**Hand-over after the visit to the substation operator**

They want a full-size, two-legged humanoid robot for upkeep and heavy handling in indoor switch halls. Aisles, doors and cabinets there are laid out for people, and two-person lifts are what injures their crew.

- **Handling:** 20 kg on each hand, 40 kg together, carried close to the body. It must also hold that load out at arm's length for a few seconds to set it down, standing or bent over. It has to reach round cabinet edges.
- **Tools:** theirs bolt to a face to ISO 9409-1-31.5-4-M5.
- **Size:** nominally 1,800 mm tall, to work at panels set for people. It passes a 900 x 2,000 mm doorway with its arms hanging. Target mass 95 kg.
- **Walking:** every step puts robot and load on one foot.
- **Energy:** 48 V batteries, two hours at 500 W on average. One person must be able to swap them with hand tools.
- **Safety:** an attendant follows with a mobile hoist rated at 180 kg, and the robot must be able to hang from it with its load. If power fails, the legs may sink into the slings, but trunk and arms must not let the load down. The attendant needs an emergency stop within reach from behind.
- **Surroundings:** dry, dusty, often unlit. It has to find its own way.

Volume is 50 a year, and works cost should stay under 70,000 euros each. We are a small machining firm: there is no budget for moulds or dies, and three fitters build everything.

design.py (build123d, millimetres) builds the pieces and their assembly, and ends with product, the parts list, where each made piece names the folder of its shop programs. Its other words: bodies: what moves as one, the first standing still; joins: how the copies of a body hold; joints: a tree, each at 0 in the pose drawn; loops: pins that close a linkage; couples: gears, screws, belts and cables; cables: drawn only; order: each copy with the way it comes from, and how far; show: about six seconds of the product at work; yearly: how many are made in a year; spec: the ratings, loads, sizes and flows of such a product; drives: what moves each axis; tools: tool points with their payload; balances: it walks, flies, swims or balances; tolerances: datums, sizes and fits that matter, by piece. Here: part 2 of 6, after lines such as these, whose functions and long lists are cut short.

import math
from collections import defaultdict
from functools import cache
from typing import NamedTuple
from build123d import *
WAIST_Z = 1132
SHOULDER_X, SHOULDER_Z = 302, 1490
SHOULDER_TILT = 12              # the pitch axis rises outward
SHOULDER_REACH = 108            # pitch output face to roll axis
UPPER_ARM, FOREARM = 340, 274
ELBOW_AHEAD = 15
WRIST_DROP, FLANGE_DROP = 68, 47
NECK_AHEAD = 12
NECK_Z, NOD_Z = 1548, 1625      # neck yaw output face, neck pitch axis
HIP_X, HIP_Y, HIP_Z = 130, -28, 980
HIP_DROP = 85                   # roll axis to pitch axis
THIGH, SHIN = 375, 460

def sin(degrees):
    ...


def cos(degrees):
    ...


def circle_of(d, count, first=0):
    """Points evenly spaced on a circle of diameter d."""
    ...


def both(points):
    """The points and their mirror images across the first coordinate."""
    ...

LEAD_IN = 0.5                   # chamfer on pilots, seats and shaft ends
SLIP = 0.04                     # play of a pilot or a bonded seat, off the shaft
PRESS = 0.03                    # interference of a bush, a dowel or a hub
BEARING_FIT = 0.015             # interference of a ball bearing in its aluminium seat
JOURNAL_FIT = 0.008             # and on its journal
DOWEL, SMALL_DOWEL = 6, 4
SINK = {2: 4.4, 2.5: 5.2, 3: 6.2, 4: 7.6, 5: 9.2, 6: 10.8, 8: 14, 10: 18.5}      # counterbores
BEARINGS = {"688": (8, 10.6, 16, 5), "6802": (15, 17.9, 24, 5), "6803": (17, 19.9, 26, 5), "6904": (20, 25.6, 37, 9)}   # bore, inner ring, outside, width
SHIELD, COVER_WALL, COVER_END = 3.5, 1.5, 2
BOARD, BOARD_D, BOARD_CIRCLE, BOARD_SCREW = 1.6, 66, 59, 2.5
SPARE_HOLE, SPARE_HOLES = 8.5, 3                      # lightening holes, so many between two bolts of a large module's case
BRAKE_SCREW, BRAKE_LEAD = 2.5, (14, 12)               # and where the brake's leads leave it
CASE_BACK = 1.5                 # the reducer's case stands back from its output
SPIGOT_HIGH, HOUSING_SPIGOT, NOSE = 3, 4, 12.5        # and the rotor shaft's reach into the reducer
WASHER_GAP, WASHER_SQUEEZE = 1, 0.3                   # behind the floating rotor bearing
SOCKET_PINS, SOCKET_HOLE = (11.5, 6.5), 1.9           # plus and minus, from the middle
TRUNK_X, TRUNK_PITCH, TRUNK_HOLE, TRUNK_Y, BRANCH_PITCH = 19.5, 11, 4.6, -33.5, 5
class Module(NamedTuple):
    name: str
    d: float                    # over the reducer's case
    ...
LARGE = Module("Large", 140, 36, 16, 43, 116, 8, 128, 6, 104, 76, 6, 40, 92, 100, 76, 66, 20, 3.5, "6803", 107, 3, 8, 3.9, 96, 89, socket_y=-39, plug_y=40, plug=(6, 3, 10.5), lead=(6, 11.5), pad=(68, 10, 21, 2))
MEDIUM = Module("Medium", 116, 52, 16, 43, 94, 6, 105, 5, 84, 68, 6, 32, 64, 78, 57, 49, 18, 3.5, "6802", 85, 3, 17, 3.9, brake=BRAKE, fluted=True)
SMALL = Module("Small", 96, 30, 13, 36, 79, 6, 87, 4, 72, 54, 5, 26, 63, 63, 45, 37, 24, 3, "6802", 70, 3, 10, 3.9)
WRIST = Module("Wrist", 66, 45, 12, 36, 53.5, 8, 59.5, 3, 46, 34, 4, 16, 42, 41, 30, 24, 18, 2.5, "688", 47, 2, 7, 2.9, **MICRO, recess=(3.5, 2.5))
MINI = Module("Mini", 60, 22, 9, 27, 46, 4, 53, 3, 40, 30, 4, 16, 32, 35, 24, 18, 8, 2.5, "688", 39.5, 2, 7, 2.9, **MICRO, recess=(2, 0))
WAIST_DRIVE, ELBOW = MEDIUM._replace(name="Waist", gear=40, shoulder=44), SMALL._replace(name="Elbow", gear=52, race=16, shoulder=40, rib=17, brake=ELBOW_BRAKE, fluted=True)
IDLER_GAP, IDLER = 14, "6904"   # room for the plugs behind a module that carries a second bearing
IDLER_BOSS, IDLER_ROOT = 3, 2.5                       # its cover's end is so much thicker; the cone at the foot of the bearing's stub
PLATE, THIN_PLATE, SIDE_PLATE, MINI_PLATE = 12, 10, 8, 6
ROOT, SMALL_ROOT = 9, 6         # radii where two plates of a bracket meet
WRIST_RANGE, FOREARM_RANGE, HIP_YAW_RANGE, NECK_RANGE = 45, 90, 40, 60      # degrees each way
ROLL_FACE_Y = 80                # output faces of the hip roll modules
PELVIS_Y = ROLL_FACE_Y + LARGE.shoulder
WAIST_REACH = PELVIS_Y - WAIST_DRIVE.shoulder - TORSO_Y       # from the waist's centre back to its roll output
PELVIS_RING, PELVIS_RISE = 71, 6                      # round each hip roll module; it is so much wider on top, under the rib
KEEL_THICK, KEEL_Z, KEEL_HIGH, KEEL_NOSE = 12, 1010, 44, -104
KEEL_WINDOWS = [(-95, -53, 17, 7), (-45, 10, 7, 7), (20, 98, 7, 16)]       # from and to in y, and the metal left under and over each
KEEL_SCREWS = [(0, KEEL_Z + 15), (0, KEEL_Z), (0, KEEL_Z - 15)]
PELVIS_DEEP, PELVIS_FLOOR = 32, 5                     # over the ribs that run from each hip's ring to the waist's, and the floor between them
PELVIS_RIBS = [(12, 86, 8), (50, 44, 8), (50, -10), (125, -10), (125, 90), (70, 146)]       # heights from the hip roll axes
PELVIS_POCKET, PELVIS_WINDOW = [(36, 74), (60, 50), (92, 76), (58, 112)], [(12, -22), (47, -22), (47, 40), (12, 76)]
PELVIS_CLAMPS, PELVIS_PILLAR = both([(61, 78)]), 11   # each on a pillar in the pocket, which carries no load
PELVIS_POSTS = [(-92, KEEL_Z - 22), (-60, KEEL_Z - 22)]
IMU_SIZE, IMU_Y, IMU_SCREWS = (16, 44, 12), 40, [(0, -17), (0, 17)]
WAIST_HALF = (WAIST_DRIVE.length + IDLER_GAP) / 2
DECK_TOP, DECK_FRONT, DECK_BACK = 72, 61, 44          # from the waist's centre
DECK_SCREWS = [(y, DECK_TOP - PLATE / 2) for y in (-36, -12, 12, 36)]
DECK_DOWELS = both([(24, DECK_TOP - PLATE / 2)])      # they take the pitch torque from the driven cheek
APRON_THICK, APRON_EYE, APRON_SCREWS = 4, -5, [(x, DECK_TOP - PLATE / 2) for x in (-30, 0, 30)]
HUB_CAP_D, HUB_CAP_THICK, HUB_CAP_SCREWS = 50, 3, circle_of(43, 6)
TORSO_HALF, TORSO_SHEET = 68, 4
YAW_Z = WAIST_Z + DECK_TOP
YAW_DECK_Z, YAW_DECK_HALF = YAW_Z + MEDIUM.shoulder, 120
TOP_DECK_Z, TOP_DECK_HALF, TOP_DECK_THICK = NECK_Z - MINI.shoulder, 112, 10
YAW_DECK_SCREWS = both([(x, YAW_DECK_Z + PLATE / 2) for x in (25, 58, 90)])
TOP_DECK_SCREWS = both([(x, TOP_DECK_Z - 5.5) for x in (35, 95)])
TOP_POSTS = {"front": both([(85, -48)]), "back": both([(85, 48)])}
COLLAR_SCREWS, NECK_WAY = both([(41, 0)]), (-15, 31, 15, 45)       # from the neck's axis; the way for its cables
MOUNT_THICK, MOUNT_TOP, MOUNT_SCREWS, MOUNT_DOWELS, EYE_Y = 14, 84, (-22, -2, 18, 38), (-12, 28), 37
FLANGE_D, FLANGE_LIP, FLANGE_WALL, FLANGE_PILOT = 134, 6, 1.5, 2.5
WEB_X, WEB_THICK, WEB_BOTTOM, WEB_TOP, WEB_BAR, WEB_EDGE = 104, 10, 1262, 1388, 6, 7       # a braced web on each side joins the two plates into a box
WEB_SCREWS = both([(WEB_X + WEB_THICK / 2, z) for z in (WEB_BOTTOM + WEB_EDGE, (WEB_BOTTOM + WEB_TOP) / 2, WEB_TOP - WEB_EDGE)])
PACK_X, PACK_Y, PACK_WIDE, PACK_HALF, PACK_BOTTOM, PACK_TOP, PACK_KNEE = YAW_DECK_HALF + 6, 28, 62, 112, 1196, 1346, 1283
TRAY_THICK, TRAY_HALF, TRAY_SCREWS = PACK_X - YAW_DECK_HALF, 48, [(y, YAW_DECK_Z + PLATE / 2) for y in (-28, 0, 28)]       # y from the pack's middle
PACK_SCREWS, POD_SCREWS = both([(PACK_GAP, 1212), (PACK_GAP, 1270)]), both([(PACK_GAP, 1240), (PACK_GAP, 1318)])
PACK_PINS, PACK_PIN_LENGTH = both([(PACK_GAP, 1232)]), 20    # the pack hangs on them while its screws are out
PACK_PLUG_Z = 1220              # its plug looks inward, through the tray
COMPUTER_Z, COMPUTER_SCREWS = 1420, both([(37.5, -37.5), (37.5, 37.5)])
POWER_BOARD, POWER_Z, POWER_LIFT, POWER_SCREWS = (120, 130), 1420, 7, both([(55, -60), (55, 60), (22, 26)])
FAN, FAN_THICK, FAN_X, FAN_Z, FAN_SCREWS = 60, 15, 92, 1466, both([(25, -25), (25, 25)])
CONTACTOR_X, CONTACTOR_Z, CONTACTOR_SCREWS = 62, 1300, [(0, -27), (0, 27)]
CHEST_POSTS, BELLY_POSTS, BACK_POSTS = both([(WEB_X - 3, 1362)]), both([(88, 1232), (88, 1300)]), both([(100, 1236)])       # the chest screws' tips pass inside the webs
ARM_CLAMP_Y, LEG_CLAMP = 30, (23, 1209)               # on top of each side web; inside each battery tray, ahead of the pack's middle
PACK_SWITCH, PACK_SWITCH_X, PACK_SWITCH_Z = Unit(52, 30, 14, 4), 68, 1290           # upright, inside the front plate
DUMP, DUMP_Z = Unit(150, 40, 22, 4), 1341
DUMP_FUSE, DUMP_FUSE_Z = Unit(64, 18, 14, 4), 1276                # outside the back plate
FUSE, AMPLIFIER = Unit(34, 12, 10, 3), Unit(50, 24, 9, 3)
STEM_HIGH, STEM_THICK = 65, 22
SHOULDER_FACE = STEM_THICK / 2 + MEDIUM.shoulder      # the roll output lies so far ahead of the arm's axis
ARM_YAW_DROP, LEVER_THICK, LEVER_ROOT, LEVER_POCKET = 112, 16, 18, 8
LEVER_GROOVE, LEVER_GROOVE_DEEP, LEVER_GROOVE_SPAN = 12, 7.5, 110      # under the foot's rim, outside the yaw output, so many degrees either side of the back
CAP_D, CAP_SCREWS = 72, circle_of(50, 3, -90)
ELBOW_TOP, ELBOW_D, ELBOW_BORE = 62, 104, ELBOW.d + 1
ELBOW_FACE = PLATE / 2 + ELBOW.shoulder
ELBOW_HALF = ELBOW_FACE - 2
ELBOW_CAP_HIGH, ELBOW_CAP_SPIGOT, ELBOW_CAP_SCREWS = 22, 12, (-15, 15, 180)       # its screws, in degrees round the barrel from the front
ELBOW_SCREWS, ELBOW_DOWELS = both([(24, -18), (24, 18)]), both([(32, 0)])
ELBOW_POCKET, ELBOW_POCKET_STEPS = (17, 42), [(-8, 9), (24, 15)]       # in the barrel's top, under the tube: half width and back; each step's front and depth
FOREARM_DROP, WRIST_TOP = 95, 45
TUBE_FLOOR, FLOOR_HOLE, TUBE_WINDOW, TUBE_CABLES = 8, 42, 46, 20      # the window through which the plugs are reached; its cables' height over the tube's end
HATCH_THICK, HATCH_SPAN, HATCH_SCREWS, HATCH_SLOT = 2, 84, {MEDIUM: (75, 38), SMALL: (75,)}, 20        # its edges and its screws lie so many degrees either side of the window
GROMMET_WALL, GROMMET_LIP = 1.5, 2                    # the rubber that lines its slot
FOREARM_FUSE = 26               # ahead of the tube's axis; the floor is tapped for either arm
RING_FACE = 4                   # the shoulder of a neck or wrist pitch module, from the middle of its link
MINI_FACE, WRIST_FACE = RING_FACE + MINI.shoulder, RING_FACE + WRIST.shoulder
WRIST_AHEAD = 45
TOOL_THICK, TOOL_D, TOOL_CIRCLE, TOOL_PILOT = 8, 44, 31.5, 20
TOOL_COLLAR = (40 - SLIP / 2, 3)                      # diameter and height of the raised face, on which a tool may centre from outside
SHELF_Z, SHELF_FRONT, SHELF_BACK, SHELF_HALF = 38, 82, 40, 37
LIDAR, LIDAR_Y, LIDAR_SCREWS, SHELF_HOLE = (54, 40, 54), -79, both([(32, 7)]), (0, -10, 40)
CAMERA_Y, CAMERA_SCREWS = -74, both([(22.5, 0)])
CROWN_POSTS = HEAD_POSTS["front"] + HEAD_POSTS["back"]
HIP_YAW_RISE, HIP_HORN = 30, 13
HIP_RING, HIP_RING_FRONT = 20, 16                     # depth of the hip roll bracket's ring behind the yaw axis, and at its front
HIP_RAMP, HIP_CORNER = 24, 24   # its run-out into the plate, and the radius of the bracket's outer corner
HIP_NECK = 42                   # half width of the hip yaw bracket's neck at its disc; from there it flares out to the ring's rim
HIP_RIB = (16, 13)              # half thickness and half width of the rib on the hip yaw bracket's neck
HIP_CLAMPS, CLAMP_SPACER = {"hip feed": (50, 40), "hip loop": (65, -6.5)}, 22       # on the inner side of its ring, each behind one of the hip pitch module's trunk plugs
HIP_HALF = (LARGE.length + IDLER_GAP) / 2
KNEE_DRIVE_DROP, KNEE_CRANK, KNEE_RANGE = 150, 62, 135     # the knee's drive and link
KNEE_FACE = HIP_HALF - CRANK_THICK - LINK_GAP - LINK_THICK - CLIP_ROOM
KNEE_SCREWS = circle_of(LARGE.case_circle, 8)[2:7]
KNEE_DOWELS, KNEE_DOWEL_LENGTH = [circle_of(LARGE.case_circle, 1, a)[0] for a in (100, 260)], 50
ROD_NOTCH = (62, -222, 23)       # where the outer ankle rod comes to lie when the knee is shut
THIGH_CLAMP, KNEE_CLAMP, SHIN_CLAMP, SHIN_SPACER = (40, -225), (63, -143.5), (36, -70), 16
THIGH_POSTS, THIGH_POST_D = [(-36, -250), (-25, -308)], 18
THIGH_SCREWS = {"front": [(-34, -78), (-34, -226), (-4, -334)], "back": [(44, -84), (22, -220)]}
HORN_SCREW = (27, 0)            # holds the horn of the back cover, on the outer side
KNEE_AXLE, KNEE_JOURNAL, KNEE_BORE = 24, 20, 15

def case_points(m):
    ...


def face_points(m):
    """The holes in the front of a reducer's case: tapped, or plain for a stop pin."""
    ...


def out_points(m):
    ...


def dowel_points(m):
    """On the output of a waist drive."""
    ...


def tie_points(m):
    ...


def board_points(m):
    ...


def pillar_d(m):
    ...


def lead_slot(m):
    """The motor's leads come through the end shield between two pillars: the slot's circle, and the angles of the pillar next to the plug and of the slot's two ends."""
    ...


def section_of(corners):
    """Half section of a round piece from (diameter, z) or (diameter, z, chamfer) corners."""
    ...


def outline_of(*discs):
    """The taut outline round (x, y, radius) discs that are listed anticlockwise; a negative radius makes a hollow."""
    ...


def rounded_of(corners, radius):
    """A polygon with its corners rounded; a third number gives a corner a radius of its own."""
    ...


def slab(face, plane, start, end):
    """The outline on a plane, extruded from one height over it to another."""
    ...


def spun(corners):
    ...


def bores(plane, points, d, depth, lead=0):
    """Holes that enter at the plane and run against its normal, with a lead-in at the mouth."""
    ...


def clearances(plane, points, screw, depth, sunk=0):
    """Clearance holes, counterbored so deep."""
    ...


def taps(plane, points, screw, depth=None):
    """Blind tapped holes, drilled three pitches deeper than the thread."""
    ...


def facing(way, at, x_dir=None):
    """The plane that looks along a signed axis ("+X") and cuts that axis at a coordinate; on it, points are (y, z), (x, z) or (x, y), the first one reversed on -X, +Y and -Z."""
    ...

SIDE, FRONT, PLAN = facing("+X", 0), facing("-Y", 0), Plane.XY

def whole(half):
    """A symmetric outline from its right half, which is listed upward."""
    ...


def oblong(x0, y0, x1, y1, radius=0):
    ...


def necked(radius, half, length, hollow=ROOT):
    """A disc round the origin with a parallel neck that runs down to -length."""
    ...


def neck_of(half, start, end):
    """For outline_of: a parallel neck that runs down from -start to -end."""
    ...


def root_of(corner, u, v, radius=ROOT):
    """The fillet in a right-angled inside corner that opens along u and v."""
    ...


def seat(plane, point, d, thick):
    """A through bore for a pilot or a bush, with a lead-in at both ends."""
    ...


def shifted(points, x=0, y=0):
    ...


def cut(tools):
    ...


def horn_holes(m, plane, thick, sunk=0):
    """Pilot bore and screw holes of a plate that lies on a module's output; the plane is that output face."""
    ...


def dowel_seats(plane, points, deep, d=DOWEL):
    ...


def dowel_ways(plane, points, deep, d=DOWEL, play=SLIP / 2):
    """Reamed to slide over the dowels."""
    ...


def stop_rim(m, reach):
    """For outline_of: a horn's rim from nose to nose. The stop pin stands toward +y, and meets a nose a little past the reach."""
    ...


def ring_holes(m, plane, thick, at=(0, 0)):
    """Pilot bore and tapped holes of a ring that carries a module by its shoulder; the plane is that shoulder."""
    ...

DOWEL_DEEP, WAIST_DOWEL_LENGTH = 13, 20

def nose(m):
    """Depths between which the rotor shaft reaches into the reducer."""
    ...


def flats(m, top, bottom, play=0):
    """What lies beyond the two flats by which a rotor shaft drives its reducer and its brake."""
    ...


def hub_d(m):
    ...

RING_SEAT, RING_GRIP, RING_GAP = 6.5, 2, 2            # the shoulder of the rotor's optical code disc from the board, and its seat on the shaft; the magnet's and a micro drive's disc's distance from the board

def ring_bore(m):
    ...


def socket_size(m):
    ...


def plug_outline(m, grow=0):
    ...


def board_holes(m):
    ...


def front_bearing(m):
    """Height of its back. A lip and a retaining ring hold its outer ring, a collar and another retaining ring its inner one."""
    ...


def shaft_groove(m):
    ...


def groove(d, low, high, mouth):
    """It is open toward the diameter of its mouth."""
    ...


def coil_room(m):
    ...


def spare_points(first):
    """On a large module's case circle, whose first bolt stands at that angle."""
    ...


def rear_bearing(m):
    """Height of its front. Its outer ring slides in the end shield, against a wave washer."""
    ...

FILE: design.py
def shield_section(m):
    _, _, outside, width = BEARINGS[m.bearing]
    seat, lip, face, rib_bore = outside + SLIP / 2, outside - 3, -m.back - SHIELD, 2 * m.board_circle - m.board_d
    step, mouth, floor = m.barrel - 2 * COVER_WALL - 2 * SLIP, rear_bearing(m), rear_bearing(m) - width - WASHER_GAP
    return [(lip, face), (lip, floor), (seat, floor), (seat, mouth, LEAD_IN), (outside + 4, mouth), (outside + 4, 1.5 - m.back), (m.stator - SLIP, 1.5 - m.back, LEAD_IN), (m.stator - SLIP, -m.back),
            (m.barrel - 0.4, -m.back), (m.barrel - 0.4, -m.back - COVER_WALL), (step, -m.back - COVER_WALL), (step, face, LEAD_IN), (m.board_d, face), (m.board_d, -m.board), (rib_bore, -m.board), (rib_bore, face)]


def plug_window(m):
    """For a plug that is higher than the pillars."""
    box = plug_outline(m).bounding_box()
    return oblong(box.min.X - 2, box.min.Y - 1, box.max.X + 2, box.max.Y + 0.5, 3.5)


@cache
def make_shield(m):
    """Of its rib only pillars stay, so that the board touches metal only where its screws are and it has no copper."""
    face, (circle, _, start, end) = facing("+Z", -m.back - SHIELD), lead_slot(m)
    with BuildPart() as part:
        revolve(section_of(shield_section(m)), Axis.Z)
        cut(bores(face, [(0, 0)], m.barrel, m.rib))
        add(bores(face, board_points(m), pillar_d(m), m.rib))
        if m.recess[1]:
            cut(groove(m.brake.circle + 7 if m.brake else BEARINGS[m.bearing][2] + 4, 1.5 - m.back - m.recess[1], 0, coil_room(m) - 1))
        cut(clearances(facing("+Z", -m.back), tie_points(m), m.tie, SHIELD))
        cut(taps(facing("-Z", -m.board), board_points(m), m.board_screw, 2 * m.board_screw + 1))
        # The motor's plug passes through this slot, and the slack of its leads lies in it
        with BuildSketch(face):
            SlotArc(Edge.make_three_point_arc(*(circle_of(circle, 1, angle)[0] for angle in (start, (start + end) / 2, end))), m.lead[1])
            if m.plug[2] > m.rib:
                add(plug_window(m))
        extrude(amount=SHIELD + 1.5, mode=Mode.SUBTRACT)
        if m.brake:
            cut(bores(facing("-Z", -m.back - SHIELD), circle_of(m.brake.circle, 2), BRAKE_SCREW, SHIELD + 1.5))
    return part.part


def cover_end(m, idler):
    return m.length + IDLER_BOSS * idler


def cover_section(m, idler=False):
    rim, outside, inside = -m.back - COVER_WALL, m.barrel - 0.4, m.barrel - 2 * COVER_WALL
    bore, ring, _, width = BEARINGS[IDLER]
    face, end = -cover_end(m, idler), -m.length - IDLER_GAP
    stub = [(ring, face, IDLER_ROOT), (ring, end), (bore - SLIP, end), (bore - SLIP, end - width, LEAD_IN), (0, end - width)] if idler else [(0, face)]
    return [(0, COVER_END - m.length), (inside, COVER_END - m.length), (inside, rim), (outside, rim), (outside, face, 1), *stub]


def window_floor(m):
    """Height to which the socket window is cut: on a large module it opens the side as well."""
    return 0.5 - m.board - BOARD if m is LARGE else COVER_END - m.length


@cache
def make_cover(m, idler=False):
    (wide, deep, _), face = socket_size(m), -cover_end(m, idler)
    window = oblong(-wide / 2 - 0.8, -m.d if m is LARGE else m.socket_y - deep / 2 - 0.8, wide / 2 + 0.8, m.socket_y + deep / 2 + 0.8, 3)
    with BuildPart() as part:
        revolve(section_of(cover_section(m, idler)), Axis.Z)
        cut(clearances(facing("-Z", face), tie_points(m), m.tie, COVER_END + IDLER_BOSS * idler))
        cut([slab(window, PLAN, face, window_floor(m))])
    return part.part


def shaft_bores(m):
    """Round the encoder pin: under the V-ring's lip, and behind the reducer."""
    return (4, 4) if m.micro else (5.2, 9.5)


def shaft_section(m):
    bore, drive = m.journal + JOURNAL_FIT, m.journal - 1 - SLIP
    (front, back), (start, end) = nose(m), m.hub
    (hole, hollow), collar, hub, rear = shaft_bores(m), m.journal + 2.5, hub_d(m) - SLIP, rear_bearing(m)
    seat = RING_SEAT - m.board
    brake = [(bore, -m.back - SHIELD - 1, 0.3), (drive, -m.back - SHIELD - 1), (drive, seat, 0.3)] if m.brake else [(bore, seat, LEAD_IN)]
    return [(hole, -front), (drive, -front, 0.3), (drive, -back), (bore, -back, 0.3), (bore, front_bearing(m)), (collar, front_bearing(m)), (collar, 1.5 - start), (hub + 3, 1.5 - start), (hub + 3, -start), (hub, -start),
            (hub, -end, LEAD_IN), (collar, -end), (collar, rear), (bore, rear), *brake, (ring_bore(m) - SLIP, seat), (ring_bore(m) - SLIP, seat - RING_GRIP, 0.3),
            (hollow, seat - RING_GRIP), *[(hollow, -back), (hole, -back)] * (hollow > hole)]


@cache
def make_rotor_shaft(m):
    front, back = nose(m)
    with BuildPart() as part:
        revolve(section_of(shaft_section(m)), Axis.Z)
        cut(flats(m, -front, -back, SLIP) + groove(*shaft_groove(m), m.journal + 1))
        if m.brake:
            cut(flats(m, -m.back - SHIELD - 1, -m.board, SLIP))
    return part.part


def socket_pins(m):
    """(x, y, hole) of the power pins: plus and minus on one side, then on the other, then those of a branch."""
    if m is LARGE:
        return [(s * (TRUNK_X + k * TRUNK_PITCH / 2), TRUNK_Y, TRUNK_HOLE) for s in (1, -1) for k in (1, -1)] + both([(BRANCH_PITCH / 2, TRUNK_Y, SOCKET_HOLE)])
    return [(s * x, m.socket_y, SOCKET_HOLE) for s in (1, -1) for x in SOCKET_PINS]


@cache
def make_driver_board(m):
    with BuildPart() as part:
        Cylinder(m.board_d / 2, BOARD, align=(Align.CENTER, Align.CENTER, Align.MIN))
        cut(board_holes(m) + [hole for x, y, d in socket_pins(m) for hole in bores(facing("+Z", BOARD), [(x, y)], d, BOARD)])
    return part.part


# ================================================================ Brackets from one module's output to the next module
class Tee(NamedTuple):
    """A disc on one module's output at z = reach, and a ring round the x axis for the next; its shoulder lies at x = face."""
    horn: Module
    ring: Module
    reach: float
    face: float
    thick: float
    disc: float
    half: float                 # of the neck between them
    stem: float = 0             # where the neck is thicker than the ring
    stop: tuple = ()            # the horn's reach each way, and the turn from +y to its stop pin
    rib: tuple = ()
    flared: bool = False        # the neck's flanks run straight onto the ring


WAIST_YOKE = Tee(WAIST_DRIVE, WAIST_DRIVE, WAIST_REACH, WAIST_HALF - WAIST_DRIVE.shoulder, PLATE, PLATE, 32)
SHOULDER_BRACKET = Tee(MEDIUM, MEDIUM, SHOULDER_REACH, STEM_THICK / 2, PLATE, PLATE, STEM_HIGH / 2, STEM_THICK)
HIP_YAW_BRACKET = Tee(SMALL, LARGE, HIP_YAW_RISE + HIP_DROP, HIP_HALF - LARGE.shoulder, 2 * (HIP_HALF - LARGE.shoulder), PLATE, HIP_NECK, stop=(HIP_YAW_RANGE, -90), rib=HIP_RIB, flared=True)
NECK_POST = Tee(MINI, MINI, NOD_Z - NECK_Z, RING_FACE, MINI_PLATE, MINI_PLATE, 13, stop=(NECK_RANGE, 0))
WRIST_FOOT = WRIST._replace(bolts=4, out_d=50, out_circle=38)       # the pilot and threads in the forearm tube's floor
WRIST_BRACKET = Tee(WRIST_FOOT, WRIST, WRIST_TOP, RING_FACE, SIDE_PLATE, SIDE_PLATE, 18)


def tee_bracket(tee, dowels=()):
    horn, ring, reach, face, thick, disc, half, stem, stop, rib, flared = tee
    neck, radius = reach - disc, ring.d / 2
    root = min(ROOT, 0.4 * (horn.out_d / 2 - half) + 3)
    waist = math.sqrt((radius + ROOT) ** 2 - (half + ROOT) ** 2)
    if waist < neck - root:
        sides = [(half + ROOT, waist + 0.01, -ROOT), (half + root, neck - root, -root)]
    else:
        sides = [(math.sqrt((radius + root) ** 2 - (neck - root) ** 2) + 0.01, neck - root, -root)]
    sides += [(sides[-1][0] + 0.2, neck, 0), (sides[-1][0] + 0.2, neck + 1, 0)]
    outline = outline_of((0, 0, radius), *whole([(half, neck, 0)] if flared else sides))
    with BuildPart() as part:
        add(slab(outline, SIDE, face - thick, face))
        if stem:
            add(slab(outline & oblong(-radius, radius + 2, radius, reach), SIDE, face - stem, face))
        if rib:
            deep, wide = rib
            for side, foot in ((1, radius + 2), (-1, ring.barrel / 2 + 4.5)):
                flank = [(wide - 6, foot + 6, 6), (wide + SMALL_ROOT, neck - SMALL_ROOT, -SMALL_ROOT), (wide + SMALL_ROOT + 0.2, neck, 0), (wide + SMALL_ROOT + 0.2, neck + 1, 0)]
                add(slab(outline_of(*whole(flank)), SIDE, 0, side * deep))
        rim = Rot(0, 0, stop[1]) * outline_of(*stop_rim(horn, stop[0]), (0, 0, horn.out_d / 2)) if stop else Face(Wire.make_circle(horn.out_d / 2))
        add(slab(rim, PLAN, neck, reach))
        cut(bores(facing("+Z", reach), [(0, 0)], horn.spigot, SPIGOT_HIGH + 1, LEAD_IN))
        cut(clearances(facing("+Z", reach), out_points(horn), horn.out_screw, disc) + dowel_seats(facing("+Z", reach), [(x, -y) for x, y in dowels], disc))
        cut(ring_holes(ring, facing("+X", face), thick))
    return part.part


@cache
def make_waist_yoke():
    return tee_bracket(WAIST_YOKE, dowel_points(MEDIUM))


@cache
def make_shoulder_bracket():
    return tee_bracket(SHOULDER_BRACKET)


@cache
def make_hip_yaw_bracket():
    with BuildPart() as part:
        add(tee_bracket(HIP_YAW_BRACKET))
        cut(bores(facing("+X", HIP_YAW_BRACKET.face), both(HIP_CLAMPS.values()), 4, HIP_YAW_BRACKET.thick))
    return part.part


@cache
def make_neck_post():
    return tee_bracket(NECK_POST)


@cache
def make_wrist_bracket():
    return tee_bracket(WRIST_BRACKET)


@cache
def make_hip_roll_bracket():
    """Origin: where the roll axis (y) meets the yaw axis (z)."""
    back, under, half = ROLL_FACE_Y - HIP_Y, HIP_YAW_RISE + SMALL.shoulder, SMALL.d / 2
    top, face = under + HIP_RING, facing("-Z", under)
    profile = [(back, -SMALL.d), (back, under + PLATE, HIP_CORNER), (half + HIP_RAMP, under + PLATE, HIP_CORNER), (half, top), (0, top), (-half - 1, under + HIP_RING_FRONT), (-half - 1, -SMALL.d)]
    with BuildPart() as part:
        add(slab(outline_of((0, 0, half), *whole([(half, under + PLATE, 0)])), FRONT, -back, HIP_HORN - back))
        add(slab(outline_of((0, 0, half), *whole([(half, back, 0)])), PLAN, under, top))
        add(slab(root_of((back - HIP_HORN, under), (-1, 0), (0, -1), 16), SIDE, -half, half))
        add(slab(rounded_of(profile, 0), SIDE, -SMALL.d, SMALL.d), mode=Mode.INTERSECT)
        cut(horn_holes(LARGE, facing("-Y", back), HIP_HORN))
        cut(bores(face, [(0, 0)], SMALL.barrel, HIP_RING, LEAD_IN) + taps(face, case_points(SMALL), SMALL.case_screw, PLATE))
    return part.part


@cache
def make_shoulder_lever():
    """Origin: where the roll axis (y) meets the arm's axis (z)."""
    front, top, half = SHOULDER_FACE + LEVER_THICK, THIN_PLATE - ARM_YAW_DROP, 30
    with BuildPart() as part:
        add(slab(necked(42, half, ARM_YAW_DROP, 30), FRONT, SHOULDER_FACE, front))
        add(slab(necked(57, half, front), PLAN, -ARM_YAW_DROP, top))
        add(slab(root_of((-SHOULDER_FACE, top), (1, 0), (0, 1), LEVER_ROOT), SIDE, -half, half))
        cut(horn_holes(MEDIUM, facing("-Y", -SHOULDER_FACE), LEVER_THICK, MEDIUM.out_screw))
        cut(taps(facing("-Y", -front), CAP_SCREWS, 4) + [slab(oblong(8 - half, -86, half - 8, -47, 9), FRONT, front - LEVER_POCKET, front)])
        cut(horn_holes(MEDIUM, facing("+Z", -ARM_YAW_DROP), THIN_PLATE))
        with BuildSketch(facing("+Z", -ARM_YAW_DROP)):
            SlotArc(Edge.make_three_point_arc(*(circle_of(MEDIUM.out_d + 1 + LEVER_GROOVE, 1, 90 + k * LEVER_GROOVE_SPAN)[0] for k in (-1, 0, 1))), LEVER_GROOVE)
        extrude(amount=LEVER_GROOVE_DEEP, mode=Mode.SUBTRACT)
    return part.part


@cache
def make_left_elbow_lever():
    """Origin: the middle of the elbow axis (x)."""
    outer, top, half = ELBOW_FACE + THIN_PLATE, SIDE_PLATE - FOREARM_DROP, 28
    near, far = ELBOW_AHEAD - half, ELBOW_AHEAD + half
    foot = Plane((0, ELBOW_AHEAD, -FOREARM_DROP), x_dir=(0, 1, 0), z_dir=(0, 0, 1))
    with BuildPart() as part:
        add(slab(outline_of((far, -FOREARM_DROP, 0), (far, top + 14, 0), (0, 0, 42), (near - 20, top + 14, -20), (near, -FOREARM_DROP, 0)), SIDE, ELBOW_FACE, outer))
        add(slab(outline_of(*stop_rim(SMALL, FOREARM_RANGE), *neck_of(half, SMALL.out_d / 2 - 3, outer)), foot, 0, SIDE_PLATE))
        add(slab(root_of((ELBOW_FACE, top), (-1, 0), (0, 1)), FRONT, -far, -near))
        cut(horn_holes(ELBOW, facing("+X", ELBOW_FACE), THIN_PLATE, ELBOW.out_screw))
        cut(horn_holes(SMALL, foot, SIDE_PLATE))
    return part.part


@cache
def make_right_elbow_lever():
    return mirror(make_left_elbow_lever(), Plane.YZ)


def elbow_cap_planes(proud=0):
    """Where the cap's screws enter the barrel, looking outward; z runs out of the barrel's inner end."""
    return [Plane((*circle_of(ELBOW_D + 2 * proud, 1, angle)[0], -ELBOW_CAP_SPIGOT / 2), z_dir=(cos(angle), sin(angle), 0)) for angle in ELBOW_CAP_SCREWS]


def elbow_cap_section():
    """It runs from the barrel down to the module's rear cover."""
    spigot, mouth, bore = ELBOW_BORE - 0.1, ELBOW.barrel + 1, ELBOW_BORE - 6
    return [(bore, -ELBOW_CAP_SPIGOT), (spigot, -ELBOW_CAP_SPIGOT, LEAD_IN), (spigot, 0), (ELBOW_D, 0), (ELBOW_D, 1.5), (mouth + 3, ELBOW_CAP_HIGH), (mouth, ELBOW_CAP_HIGH), (mouth, ELBOW_CAP_HIGH - 2), (bore, 10)]


@cache
def make_elbow_cap():
    with BuildPart() as part:
        revolve(section_of(elbow_cap_section()), Axis.Z)
        cut([hole for plane in elbow_cap_planes() for hole in bores(plane, [(0, 0)], 3, 8)])
    return part.part


@cache
def make_elbow_barrel():
    """Origin: the middle of the elbow axis (x). Both ends are drilled for the cap, so that it serves either arm."""
    with BuildPart() as part:
        add(slab(outline_of((0, 0, ELBOW_D / 2), (ELBOW_AHEAD + 28, ELBOW_TOP - 3, 3), (ELBOW_AHEAD - 28, ELBOW_TOP - 3, 3)), SIDE, -ELBOW_HALF, ELBOW_HALF))
        for end in (facing("+X", ELBOW_HALF, (0, -1, 0)), facing("-X", -ELBOW_HALF)):
            cut(bores(end, [(0, 0)], ELBOW_BORE, ELBOW_HALF - PLATE / 2, LEAD_IN))
            cut([hole.moved(end.location) for plane in elbow_cap_planes(1) for hole in clearances(plane, [(0, 0)], 3, 6)])
        cut(ring_holes(ELBOW, facing("+X", PLATE / 2), PLATE))
        cut([slab(oblong(-ELBOW_POCKET[0], front, *ELBOW_POCKET, 7), PLAN, ELBOW_TOP - deep, ELBOW_TOP) for front, deep in ELBOW_POCKET_STEPS])
        cut(taps(facing("+Z", ELBOW_TOP), shifted(ELBOW_SCREWS, 0, ELBOW_AHEAD), 5, 9) + dowel_seats(facing("+Z", ELBOW_TOP), shifted(ELBOW_DOWELS, 0, ELBOW_AHEAD), TUBE_FLOOR))
    return part.part


@cache
def make_left_wrist_lever():
    """Origin: the middle of the wrist pitch axis (x)."""
    outer, shoulder = WRIST_FACE + SIDE_PLATE, WRIST.shoulder - WRIST_AHEAD
    low, high = -WRIST_DROP, -WRIST_DROP + 29
    with BuildPart() as part:
        add(slab(outline_of(*stop_rim(WRIST, WRIST_RANGE), (shoulder - 20, high, -20), (shoulder, low, 0), (shoulder + 14, low + 4, 4)), SIDE, WRIST_FACE, outer))
        add(slab(outline_of((0, -WRIST_DROP, WRIST.d / 2), (outer, low, 0), (outer, high, 0), (WRIST_FACE, high, 0), (WRIST_FACE - SMALL_ROOT, high - 0.01, -SMALL_ROOT)), FRONT, -shoulder - SIDE_PLATE, -shoulder))
        cut(horn_holes(WRIST, facing("+X", WRIST_FACE), SIDE_PLATE))
        cut(ring_holes(WRIST, facing("-Y", shoulder), SIDE_PLATE, (0, -WRIST_DROP)))
    return part.part

@cache
def make_right_wrist_lever():
    return mirror(make_left_wrist_lever(), Plane.YZ)


@cache
def make_tool_flange():
    """Origin: where the wrist roll axis (y) meets the tool's axis (z)."""
    (rim, high), front, half = TOOL_COLLAR, WRIST_AHEAD + SIDE_PLATE, 16
    under, deep = FLANGE_DROP - high, TOOL_THICK + high
    top = TOOL_THICK - under
    with BuildPart() as part:
        add(slab(outline_of(*stop_rim(WRIST, WRIST_RANGE), *neck_of(half, -top - SMALL_ROOT, under)), FRONT, WRIST_AHEAD, front))
        add(slab(necked(TOOL_D / 2, half, front), PLAN, -under, top))
        add(spun([(0, -under), (rim, -under), (rim, -FLANGE_DROP, LEAD_IN), (0, -FLANGE_DROP)]))
        add(slab(root_of((-WRIST_AHEAD, top), (1, 0), (0, 1), SMALL_ROOT), SIDE, -half, half))
        cut(horn_holes(WRIST, facing("-Y", -WRIST_AHEAD), SIDE_PLATE))
        # Tool face to ISO 9409-1-31.5-4-M5
        face = facing("-Z", -FLANGE_DROP)
        cut(seat(face, (0, 0), TOOL_PILOT, deep) + bores(face, circle_of(TOOL_CIRCLE, 4, 45), 5, deep) + bores(face, [(0, -TOOL_CIRCLE / 2)], 5, deep, LEAD_IN))
    return part.part


@cache
def make_head_frame():
    """Origin: the middle of the neck pitch axis (x)."""
    half, top = 21, SHELF_Z + MINI_PLATE
    with BuildPart() as part:
        add(slab(outline_of((0, 0, half), *whole([(half, top, 0)])), SIDE, MINI_FACE, SHELF_HALF))
        add(slab(oblong(-SHELF_HALF, -SHELF_FRONT, SHELF_HALF, SHELF_BACK, 6), PLAN, SHELF_Z, top))
        cut(horn_holes(MINI, facing("+X", MINI_FACE), MINI_PLATE))
        cut(bores(facing("+Z", top), shifted(LIDAR_SCREWS, 0, LIDAR_Y), 3, MINI_PLATE) + clearances(facing("+Z", top), shifted(CAMERA_SCREWS, 0, CAMERA_Y), 3, MINI_PLATE, 2))
        cut(bores(facing("+Z", top), CROWN_POSTS, 4, MINI_PLATE))
        cut(bores(facing("+Z", top), [SHELF_HOLE[:2]], SHELF_HOLE[2], MINI_PLATE))
    return part.part


# ================================================================ Arm tubes
UPPER_TUBE = UPPER_ARM - ELBOW_TOP - ARM_YAW_DROP - MEDIUM.shoulder
FORE_TUBE = FOREARM - WRIST_TOP - FOREARM_DROP - SMALL.shoulder


def tube_flange(m):
    return 3 * m.case_screw + 1


def tube_d(m, length, z):
    """The outside tapers from under the flange to the end."""
    return m.barrel + 8 + 3 * (z + tube_flange(m)) / (length - tube_flange(m))


def tube_section(m, length):
    """It slides over a module's barrel; z = 0 is the module's shoulder. The forearm's ends in a pilot for the wrist bracket."""
    flange, pilot = tube_flange(m), WRIST_FOOT.spigot - SLIP
    end = [(pilot, -length), (pilot, -length - SPIGOT_HIGH, LEAD_IN), (0, -length - SPIGOT_HIGH)] if m is SMALL else [(FLOOR_HOLE, -length)]
    return [(end[-1][0], TUBE_FLOOR - length), (m.barrel, TUBE_FLOOR - length), (m.barrel, 0, LEAD_IN), (m.d, 0, LEAD_IN), (m.d, -flange, 1), (tube_d(m, length, -flange), -flange), (tube_d(m, length, -length), -length, 2), *end]


def hatch_planes(m, length, proud=0):
    """Where the hatch's screws enter the tube's wall, looking outward."""
    return [Plane((-r * cos(angle), s * r * sin(angle), z), z_dir=(-cos(angle), s * sin(angle), 0))
            for z in (-tube_flange(m) - 14, TUBE_CABLES - length) for r in [tube_d(m, length, z) / 2 + proud] for angle in HATCH_SCREWS[m] for s in (1, -1)]


def arm_tube(m, length, floor_holes):
    """Its inner side is open under the module, so that the plugs are mated with the module in place."""
    window = oblong(-TUBE_WINDOW / 2, TUBE_FLOOR + 3 - length, TUBE_WINDOW / 2, m.shoulder - m.length, 7)
    with BuildPart() as part:
        revolve(section_of(tube_section(m, length)), Axis.Z)
        cut(taps(PLAN, case_points(m), m.case_screw, 2 * m.case_screw))
        cut([slab(window, SIDE, -m.d, 0)] + [hole for plane in hatch_planes(m, length, 1) for hole in bores(plane, [(0, 0)], 3, 6)])
        cut(floor_holes)
    return part.part


@cache
def make_upper_arm_tube():
    end = facing("-Z", -UPPER_TUBE)
    return arm_tube(MEDIUM, UPPER_TUBE, clearances(end, ELBOW_SCREWS, 5, TUBE_FLOOR) + dowel_ways(end, ELBOW_DOWELS, TUBE_FLOOR))


@cache
def make_forearm_tube():
    end = facing("-Z", -FORE_TUBE)
    return arm_tube(SMALL, FORE_TUBE, bores(end, out_points(WRIST_FOOT), WRIST_FOOT.out_screw, TUBE_FLOOR) + bores(end, shifted(FUSE.screws, 0, FOREARM_FUSE) + shifted(FUSE.screws, 0, -FOREARM_FUSE), FUSE.screw, TUBE_FLOOR))


def hatch_slot(m, length, grow):
    return slab(oblong(-HATCH_SLOT / 2 - grow, -length - 20, HATCH_SLOT / 2 + grow, TUBE_CABLES + 7 - length + grow, 6 + grow), SIDE, -m.d, 0)


def hatch(m, length):
    """It lies on the inner half of a tube; its slot goes over the cables once they are plugged."""
    top, bottom, wall = -tube_flange(m) - 4, 3 - length, 2 * HATCH_THICK
    inner = [(tube_d(m, length, z), z) for z in (top, bottom)]
    with BuildPart() as part:
        revolve(Rot(0, 0, 180 - HATCH_SPAN) * section_of([*inner, (inner[1][0] + wall, bottom, 0.8), (inner[0][0] + wall, top, 0.8)]), Axis.Z, 2 * HATCH_SPAN)
        cut([hatch_slot(m, length, GROMMET_WALL)])
        cut([hole for plane in hatch_planes(m, length, HATCH_THICK + 1) for hole in clearances(plane, [(0, 0)], 3, HATCH_THICK + 2, 1.2)])
    return part.part


@cache
def make_grommet(m, length):
    """An open grommet, which lines the hatch's slot."""
    ends = (TUBE_CABLES + 15 - length, 4 - length)

    def layer(inner, outer):
        return section_of([(tube_d(m, length, z) + 2 * proud, z) for proud, run in ((inner, ends), (outer, ends[::-1])) for z in run])

    with BuildPart() as lip:
        revolve(layer(HATCH_THICK, HATCH_THICK + 1), Axis.Z)
        add(hatch_slot(m, length, GROMMET_WALL + GROMMET_LIP), mode=Mode.INTERSECT)
    with BuildPart() as part:
        revolve(layer(0.2, HATCH_THICK), Axis.Z)
        add(hatch_slot(m, length, GROMMET_WALL), mode=Mode.INTERSECT)
        add(lip.part)
        cut([hatch_slot(m, length, 0)])
    return part.part


@cache
def make_upper_arm_hatch():
    return hatch(MEDIUM, UPPER_TUBE)


@cache
def make_forearm_hatch():
    return hatch(SMALL, FORE_TUBE)


def shoulder_flange_section():
    """A guard over the pitch reducer; z = 0 is the front of the reducer's case."""
    bore, rim, inside = MEDIUM.out_d + 6, -MEDIUM.shoulder + CASE_BACK + 2, FLANGE_D - 2 * FLANGE_WALL
    return [(bore, FLANGE_LIP), (FLANGE_D - 8, FLANGE_LIP, 1.5), (FLANGE_D, -14), (FLANGE_D, rim), (inside, rim), (inside, -14), (inside - 5, -FLANGE_PILOT), (MEDIUM.d + 0.4, -FLANGE_PILOT), (MEDIUM.d + 0.4, 0), (bore, 0)]


@cache
def make_shoulder_flange():
    with BuildPart() as part:
        revolve(section_of(shoulder_flange_section()), Axis.Z)
        cut(clearances(facing("+Z", FLANGE_LIP), face_points(MEDIUM), MEDIUM.case_screw, FLANGE_LIP))
    return part.part


# ================================================================ Pelvis and waist
@cache
def make_pelvis_plate():
    """Its front face is y = 0; z counts from the hip roll axes. The ribs on its back take the body's weight, which stands ahead of it."""
    waist, back = WAIST_Z - HIP_Z, facing("+Y", PELVIS_DEEP)
    side = [(HIP_X, 0, PELVIS_RING), (HIP_X, PELVIS_RISE, PELVIS_RING), (128, waist - 2, -62)]
    outline = outline_of((0, -145, -110), *side, (0, waist, MEDIUM.d / 2 + 2), *whole(side)[len(side):])
    rings = [(LARGE, (HIP_X, 0)), (LARGE, (-HIP_X, 0)), (MEDIUM, (0, waist))]
    ribs = (outline & rounded_of(whole(PELVIS_RIBS), 0)) - [Pos(*at) * Face(Wire.make_circle(m.d / 2 - 0.5)) for m, at in rings]
    with BuildPart() as part:
        add([slab(outline, FRONT, -PLATE, 0), *(slab(rib, FRONT, -PELVIS_DEEP, -PLATE) for rib in ribs.faces())])
        cut([hole for m, at in rings for hole in ring_holes(m, FRONT, PLATE, at)] + clearances(FRONT, shifted(KEEL_SCREWS, 0, -HIP_Z), 6, PLATE))
        cut([slab(rounded_of([(s * x, z) for x, z in corners], 8), FRONT, -PELVIS_DEEP, -floor) for corners, floor in ((PELVIS_WINDOW, 0), (PELVIS_POCKET, PELVIS_FLOOR)) for s in (1, -1)])
        add(bores(back, PELVIS_CLAMPS, PELVIS_PILLAR, PELVIS_DEEP - PELVIS_FLOOR))
        cut(taps(back, PELVIS_CLAMPS, 4, 6))
    return part.part


@cache
def make_pelvis_keel():
    top, bottom = KEEL_Z + KEEL_HIGH / 2, KEEL_Z - KEEL_HIGH / 2
    with BuildPart() as part:
        add(slab(rounded_of([(KEEL_NOSE, bottom, 3), (PELVIS_Y, bottom), (PELVIS_Y, top), (KEEL_NOSE, top, 12)], 0), SIDE, -KEEL_THICK / 2, KEEL_THICK / 2))
        cut([slab(oblong(y0, bottom + under, y1, top - over, 7), SIDE, -KEEL_THICK, KEEL_THICK) for y0, y1, under, over in KEEL_WINDOWS])
        cut(taps(facing("+Y", PELVIS_Y), KEEL_SCREWS, 6))
        cut(taps(facing("+Z", top), shifted(IMU_SCREWS, 0, IMU_Y), 3) + taps(facing("-Z", bottom), [(0, y) for y, _ in PELVIS_POSTS], 4))
    return part.part


def cheek_outline():
    return outline_of((0, 0, 42), (DECK_BACK - 3, DECK_TOP - 3, 3), (3 - DECK_BACK, DECK_TOP - 3, 3))


@cache
def make_waist_cheek():
    with BuildPart() as part:
        add(slab(cheek_outline(), SIDE, 0, SIDE_PLATE))
        cut(horn_holes(MEDIUM, SIDE, SIDE_PLATE) + dowel_seats(facing("+X", SIDE_PLATE), dowel_points(MEDIUM) + DECK_DOWELS, SIDE_PLATE) + clearances(facing("+X", SIDE_PLATE), DECK_SCREWS, 6, SIDE_PLATE))
    return part.part


def idler_holes():
    return seat(facing("+X", SIDE_PLATE), (0, 0), BEARINGS[IDLER][2] - BEARING_FIT, SIDE_PLATE) + bores(facing("+X", SIDE_PLATE), HUB_CAP_SCREWS, 3, SIDE_PLATE)


@cache
def make_waist_idler_cheek():
    with BuildPart() as part:
        add(slab(cheek_outline(), SIDE, 0, SIDE_PLATE))
        cut(idler_holes() + clearances(facing("+X", SIDE_PLATE), DECK_SCREWS, 6, SIDE_PLATE))
    return part.part


def hub_cap_section():
    """Its recess takes the outer ring of the second bearing, and clears the inner one."""
    _, _, outside, width = BEARINGS[IDLER]
    proud, relief = width - SIDE_PLATE, HUB_CAP_THICK / 2
    return [(0, HUB_CAP_THICK), (HUB_CAP_D, HUB_CAP_THICK, LEAD_IN), (HUB_CAP_D, 0), (outside + 0.1, 0, 0.3), (outside + 0.1, proud), (outside - 5, proud), (outside - 5, relief), (0, relief)]


@cache
def make_hub_cap():
    with BuildPart() as part:
        revolve(section_of(hub_cap_section()), Axis.Z)
        cut(clearances(facing("+Z", HUB_CAP_THICK), HUB_CAP_SCREWS, 3, HUB_CAP_THICK))
    return part.part


@cache
def make_waist_deck():
    """Origin: the waist's centre."""
    with BuildPart() as part:
        add(slab(oblong(-WAIST_HALF, -DECK_FRONT, WAIST_HALF, DECK_BACK, 2), PLAN, DECK_TOP - PLATE, DECK_TOP))
        cut(horn_holes(MEDIUM, facing("-Z", DECK_TOP), PLATE, MEDIUM.out_screw))
        cut(taps(facing("+X", WAIST_HALF), DECK_SCREWS, 6, 11) + taps(facing("-X", -WAIST_HALF), DECK_SCREWS, 6, 11) + taps(facing("-Y", -DECK_FRONT), APRON_SCREWS, 4))
        cut(dowel_ways(facing("+X", WAIST_HALF), DECK_DOWELS, DOWEL_DEEP))
    return part.part


@cache
def make_waist_apron():
    """Flat in x and y, which is up on the robot."""
    with BuildPart() as part:
        add(slab(rounded_of(whole([(30, -35), (60, 43), (60, DECK_TOP)]), 6), PLAN, 0, APRON_THICK))
        top = facing("+Z", APRON_THICK)
        cut(clearances(top, APRON_SCREWS, 4, APRON_THICK) + bores(top, [(0, APRON_EYE)], 14, APRON_THICK) + bores(top, shifted(circle_of(36, 6, 30), 0, APRON_EYE) + both([(16, 27)]), 6.5, APRON_THICK))
    return part.part


# ================================================================ Torso frame
def on_shoulder_axis(inward, up):
    """(x, z) of a point so far inward of the roll axis along the pitch axis, and so far above it."""
    return SHOULDER_X - inward * cos(SHOULDER_TILT) - up * sin(SHOULDER_TILT), SHOULDER_Z - inward * sin(SHOULDER_TILT) + up * cos(SHOULDER_TILT)


MOUNT_FACE = SHOULDER_REACH + MEDIUM.shoulder
MOUNT_HOLES = both([on_shoulder_axis(MOUNT_FACE + MOUNT_THICK / 2, up) for up in MOUNT_SCREWS])
MOUNT_PINS = both([on_shoulder_axis(MOUNT_FACE + MOUNT_THICK / 2, up) for up in MOUNT_DOWELS])
MOUNT_PIN_LENGTH = 12
MOUNT_PIN_PLAY = 0.05           # in the torso plates
MOUNT_PIN_ZONE, PLATE_PIN_ZONE = 0.03, 0.04           # position of each reamed dowel hole in a mount and in a plate


def torso_plate(windows, plain, small, threaded):
    """Flat in x and y, which is the robot's z."""
    edge = WEB_X + WEB_THICK + 2
    half = [(edge, YAW_Z + 4), (edge, 1374), on_shoulder_axis(MOUNT_FACE + 1, -32), on_shoulder_axis(MOUNT_FACE + 1, 48), (TOP_DECK_HALF, TOP_DECK_Z)]
    top = facing("+Z", TORSO_SHEET)
    with BuildPart() as part:
        add(slab(rounded_of(whole(half), 6), PLAN, 0, TORSO_SHEET))
        cut([slab(window, PLAN, 0, TORSO_SHEET) for window in windows])
        cut(clearances(top, YAW_DECK_SCREWS + WEB_SCREWS + TOP_DECK_SCREWS + MOUNT_HOLES, 5, TORSO_SHEET) + clearances(top, shifted(COMPUTER_SCREWS, 0, COMPUTER_Z) + plain, 4, TORSO_SHEET))
        cut(bores(top, small, 3, TORSO_SHEET) + bores(top, threaded, 4, TORSO_SHEET) + dowel_ways(top, MOUNT_PINS, TORSO_SHEET, SMALL_DOWEL, MOUNT_PIN_PLAY))
    return part.part


@cache
def make_front_plate():
    windows = [oblong(-40, 1268, 40, 1314, 12), oblong(-27, 1392, 27, 1448, 10), oblong(-100, 1470, 100, 1504, 12), oblong(-72, 1218, 72, 1240, 10)]
    windows += [rounded_of([(s * x, z) for x, z in ((56, 1378), (90, 1378), (102, 1458), (56, 1458))], 6) for s in (1, -1)]
    units = both([(PACK_SWITCH_X, PACK_SWITCH_Z + along) for along, _ in PACK_SWITCH.screws]) + shifted(DUMP.screws, 0, DUMP_Z)
    return torso_plate(windows, [], [], CHEST_POSTS + BELLY_POSTS + units)


@cache
def make_back_plate():
    fans = [Pos(s * FAN_X, FAN_Z) * Face(Wire.make_circle(FAN / 2 - 2)) for s in (1, -1)]
    windows = [*fans, oblong(-38, 1292, 38, 1350, 12), oblong(-27, 1392, 27, 1438, 10), oblong(-72, 1218, 72, 1240, 10), oblong(-36, 1468, 36, 1506, 12), oblong(64, 1344, 98, 1416, 12), oblong(-98, 1344, -64, 1416, 12)]
    tapped_holes = BACK_POSTS + shifted(DUMP_FUSE.screws, 0, DUMP_FUSE_Z) + [p for s in (1, -1) for p in shifted(FAN_SCREWS, s * FAN_X, FAN_Z) + shifted(CONTACTOR_SCREWS, s * CONTACTOR_X, CONTACTOR_Z)]
    return torso_plate(windows, [], shifted(POWER_SCREWS, 0, POWER_Z), tapped_holes)


def edge_taps(points, screw=5):
    """For the screws of both torso plates."""
    return taps(facing("-Y", -TORSO_HALF), points, screw) + taps(facing("+Y", TORSO_HALF), [(-x, z) for x, z in points], screw)


@cache
def make_side_web():
    """Flat in y and z, about x = 0. Its crossed bars take the shear between the two torso plates."""
    back, top, bottom = TORSO_HALF - 4.5, WEB_TOP - 4.5, WEB_BOTTOM + 4.5
    corners, middle = [(back, bottom), (back, top), (-back, top), (-back, bottom)], (0, (top + bottom) / 2)
    with BuildPart() as part:
        add(slab(oblong(-TORSO_HALF, WEB_BOTTOM, TORSO_HALF, WEB_TOP, 2), SIDE, -WEB_THICK / 2, WEB_THICK / 2))
        cut([slab(rounded_of(inset([middle, *side], WEB_BAR / 2), 8), SIDE, -WEB_THICK, WEB_THICK) for side in zip(corners, corners[1:] + corners[:1])])
        cut(edge_taps([(0, WEB_BOTTOM + WEB_EDGE), (0, WEB_TOP - WEB_EDGE)]))
        cut(bores(facing("-Y", -TORSO_HALF), [middle], 5, WEB_THICK) + bores(facing("+Y", TORSO_HALF), [middle], 5, WEB_THICK) + bores(facing("+Z", WEB_TOP), [(0, ARM_CLAMP_Y)], 4, WEB_THICK))
    return part.part


@cache
def make_yaw_deck():
    with BuildPart() as part:
        add(slab(oblong(-YAW_DECK_HALF, -TORSO_HALF, YAW_DECK_HALF, TORSO_HALF, 2), PLAN, YAW_DECK_Z, YAW_DECK_Z + PLATE))
        cut(ring_holes(MEDIUM, facing("-Z", YAW_DECK_Z), PLATE))
        cut([slab(oblong(s * 84 - 22, -49, s * 84 + 22, 49, 10), PLAN, YAW_DECK_Z, YAW_DECK_Z + PLATE) for s in (1, -1)])
        cut(edge_taps(YAW_DECK_SCREWS) + taps(facing("+X", YAW_DECK_HALF), shifted(TRAY_SCREWS, PACK_Y), 4, 8) + taps(facing("-X", -YAW_DECK_HALF), shifted(TRAY_SCREWS, -PACK_Y), 4, 8))
    return part.part


@cache
def make_top_deck():
    under, top = TOP_DECK_Z - TOP_DECK_THICK, facing("+Z", TOP_DECK_Z)
    side = [(48, -59), (74, -59), (74, -38), (104, -38), (104, 38), (74, 38), (74, 59), (48, 59)]
    windows = [rounded_of([(s * x, y) for x, y in side], 7) for s in (1, -1)] + [oblong(-26, 41, 26, 59, 7), Pos(0, -NECK_AHEAD) * oblong(*NECK_WAY, 6)]
    with BuildPart() as part:
        add(slab(oblong(-TOP_DECK_HALF, -TORSO_HALF, TOP_DECK_HALF, TORSO_HALF, 2), PLAN, under, TOP_DECK_Z))
        cut(ring_holes(MINI, top, TOP_DECK_THICK, (0, -NECK_AHEAD)))
        cut([slab(window, PLAN, under, TOP_DECK_Z) for window in windows])
        cut(edge_taps(TOP_DECK_SCREWS) + bores(top, TOP_POSTS["front"] + TOP_POSTS["back"] + shifted(COLLAR_SCREWS, 0, -NECK_AHEAD), 4, TOP_DECK_THICK))
    return part.part


@cache
def make_shoulder_mount():
    """The pitch module's shoulder lies on x = 0."""
    ring = MEDIUM.d / 2
    half = [(TORSO_HALF - 2, -28, 2), (TORSO_HALF - 2, 46, 2), (EYE_Y + 9, MOUNT_TOP - 3, 3), (EYE_Y - 9, MOUNT_TOP - 3, 3), (14, ring + 12, -10)]
    with BuildPart() as part:
        add(slab(outline_of((0, 0, ring), *whole(half)), SIDE, -MOUNT_THICK, 0))
        cut(ring_holes(MEDIUM, SIDE, MOUNT_THICK))
        cut(edge_taps([(-MOUNT_THICK / 2, up) for up in MOUNT_SCREWS]) + taps(facing("+Z", MOUNT_TOP), [(-MOUNT_THICK / 2, s * EYE_Y) for s in (1, -1)], 8, 15))
        for side, s in (("-Y", -1), ("+Y", 1)):
            cut(dowel_seats(facing(side, s * TORSO_HALF), [(s * MOUNT_THICK / 2, up) for up in MOUNT_DOWELS], MOUNT_PIN_LENGTH - TORSO_SHEET + 1, SMALL_DOWEL))
    return part.part


@cache
def make_battery_tray():
    face = facing("+X", TRAY_THICK)
    with BuildPart() as part:
        add(slab(oblong(-TRAY_HALF, PACK_BOTTOM + 6, TRAY_HALF, PACK_KNEE - 3, 8), SIDE, 0, TRAY_THICK))
        cut([slab(oblong(-13, PACK_PLUG_Z - 10, 13, PACK_PLUG_Z + 18, 7), SIDE, 0, TRAY_THICK)])
        cut(clearances(face, TRAY_SCREWS, 4, TRAY_THICK, 4) + bores(face, PACK_SCREWS, 5, TRAY_THICK) + bores(face, both([LEG_CLAMP]), 4, TRAY_THICK) + dowel_seats(face, PACK_PINS, TRAY_THICK))
    return part.part


# ================================================================ Thigh and knee, inside
def thigh_plate(belly, holes, notch=()):
    """Origin: the hip pitch axis (x)."""
    face = facing("+X", SIDE_PLATE)
    with BuildPart() as part:
        add(slab(outline_of((0, 0, 49), (0, -KNEE_DRIVE_DROP, belly), (0, -THIGH, 26), *notch, (0, -KNEE_DRIVE_DROP, belly)), SIDE, 0, SIDE_PLATE))
        cut([slab(window, SIDE, 0, SIDE_PLATE) for window in (outline_of((-12, -242, 10), (0, -308, 10), (10, -308, 10), (8, -242, 10)), oblong(-22, -80, 30, -56, 10))])
        cut(seat(face, (0, -THIGH), KNEE_JOURNAL + 3, SIDE_PLATE) + clearances(face, THIGH_POSTS, 8, SIDE_PLATE) + bores(face, THIGH_SCREWS["front"] + THIGH_SCREWS["back"], 4, SIDE_PLATE))
        cut(holes)
    return part.part


@cache
def make_outer_thigh_plate():
    face, (y, z, radius) = facing("+X", SIDE_PLATE), ROD_NOTCH
    drive = face.shift_origin(face.from_local_coords((0, -KNEE_DRIVE_DROP)))
    holes = clearances(drive, KNEE_SCREWS, LARGE.case_screw, SIDE_PLATE) + bores(drive, [(0, 0)], 104, SIDE_PLATE) + dowel_ways(drive, KNEE_DOWELS, SIDE_PLATE)
    return thigh_plate(70, holes + horn_holes(LARGE, SIDE, SIDE_PLATE) + bores(face, [HORN_SCREW], 4, SIDE_PLATE), [(24, -268, 22), (y, z, -radius)])


@cache
def make_inner_thigh_plate():
    return thigh_plate(68, idler_holes() + seat(facing("+X", SIDE_PLATE), (0, -KNEE_DRIVE_DROP), LARGE.barrel, SIDE_PLATE) + bores(facing("+X", SIDE_PLATE), [THIGH_CLAMP, KNEE_CLAMP], 4, SIDE_PLATE))


KNEE_SPACER = HIP_HALF - KNEE_FACE + CASE_BACK


@cache
def make_knee_spacer():
    """It holds the knee module off the outer plate, round the crank's free side."""
    with BuildPart() as part:
        with BuildSketch(SIDE):
            SlotArc(Edge.make_three_point_arc(KNEE_SCREWS[0], KNEE_SCREWS[2], KNEE_SCREWS[4]), 12)
        extrude(amount=KNEE_SPACER)
        cut(bores(facing("+X", KNEE_SPACER), [p for p in spare_points(0) if p[0] < 0 and min(math.dist(p, q) for q in KNEE_DOWELS) > 2 * SPARE_HOLE], SPARE_HOLE, KNEE_SPACER))
        cut(clearances(facing("+X", KNEE_SPACER), KNEE_SCREWS, LARGE.case_screw, KNEE_SPACER) + [hole for p in KNEE_DOWELS for hole in seat(facing("+X", KNEE_SPACER), p, DOWEL - PRESS, KNEE_SPACER)])
    return part.part


@cache
def make_knee_ring():
    """It lies behind the knee module's shoulder and takes the eight bolts that clamp its case together."""
    with BuildPart() as part:
        Cylinder(LARGE.d / 2, THIN_PLATE, align=(Align.CENTER, Align.CENTER, Align.MAX))
        cut(ring_holes(LARGE, PLAN, THIN_PLATE) + bores(PLAN, spare_points(180 / LARGE.bolts), SPARE_HOLE, THIN_PLATE))
    return part.part


def post_section():
    return [(0, 0), (THIGH_POST_D, 0, LEAD_IN), (THIGH_POST_D, 2 * HIP_HALF, LEAD_IN), (0, 2 * HIP_HALF)]


@cache
def make_thigh_post():
    with BuildPart() as part:
        revolve(section_of(post_section()), Axis.Z)
        cut(taps(facing("+Z", 2 * HIP_HALF), [(0, 0)], 8) + taps(facing("-Z", 0), [(0, 0)], 8))
    return part.part


def crank(m, thick, throw, eye, pin_hole, hollow=None):
    """It lies on a module's output at z = 0 and points along x; its flanks may be hollow."""
    flanks = [[(hollow[0], s * hollow[1], -hollow[2])] if hollow else [] for s in (-1, 1)]
    with BuildPart() as part:
        add(slab(outline_of((0, 0, m.out_circle / 2 + SINK[m.out_screw] / 2 + 2), *flanks[0], (throw, 0, eye), *flanks[1]), PLAN, 0, thick))
        cut(horn_holes(m, PLAN, thick, m.out_screw + 0.2))
        cut(pin_hole)
    return part.part
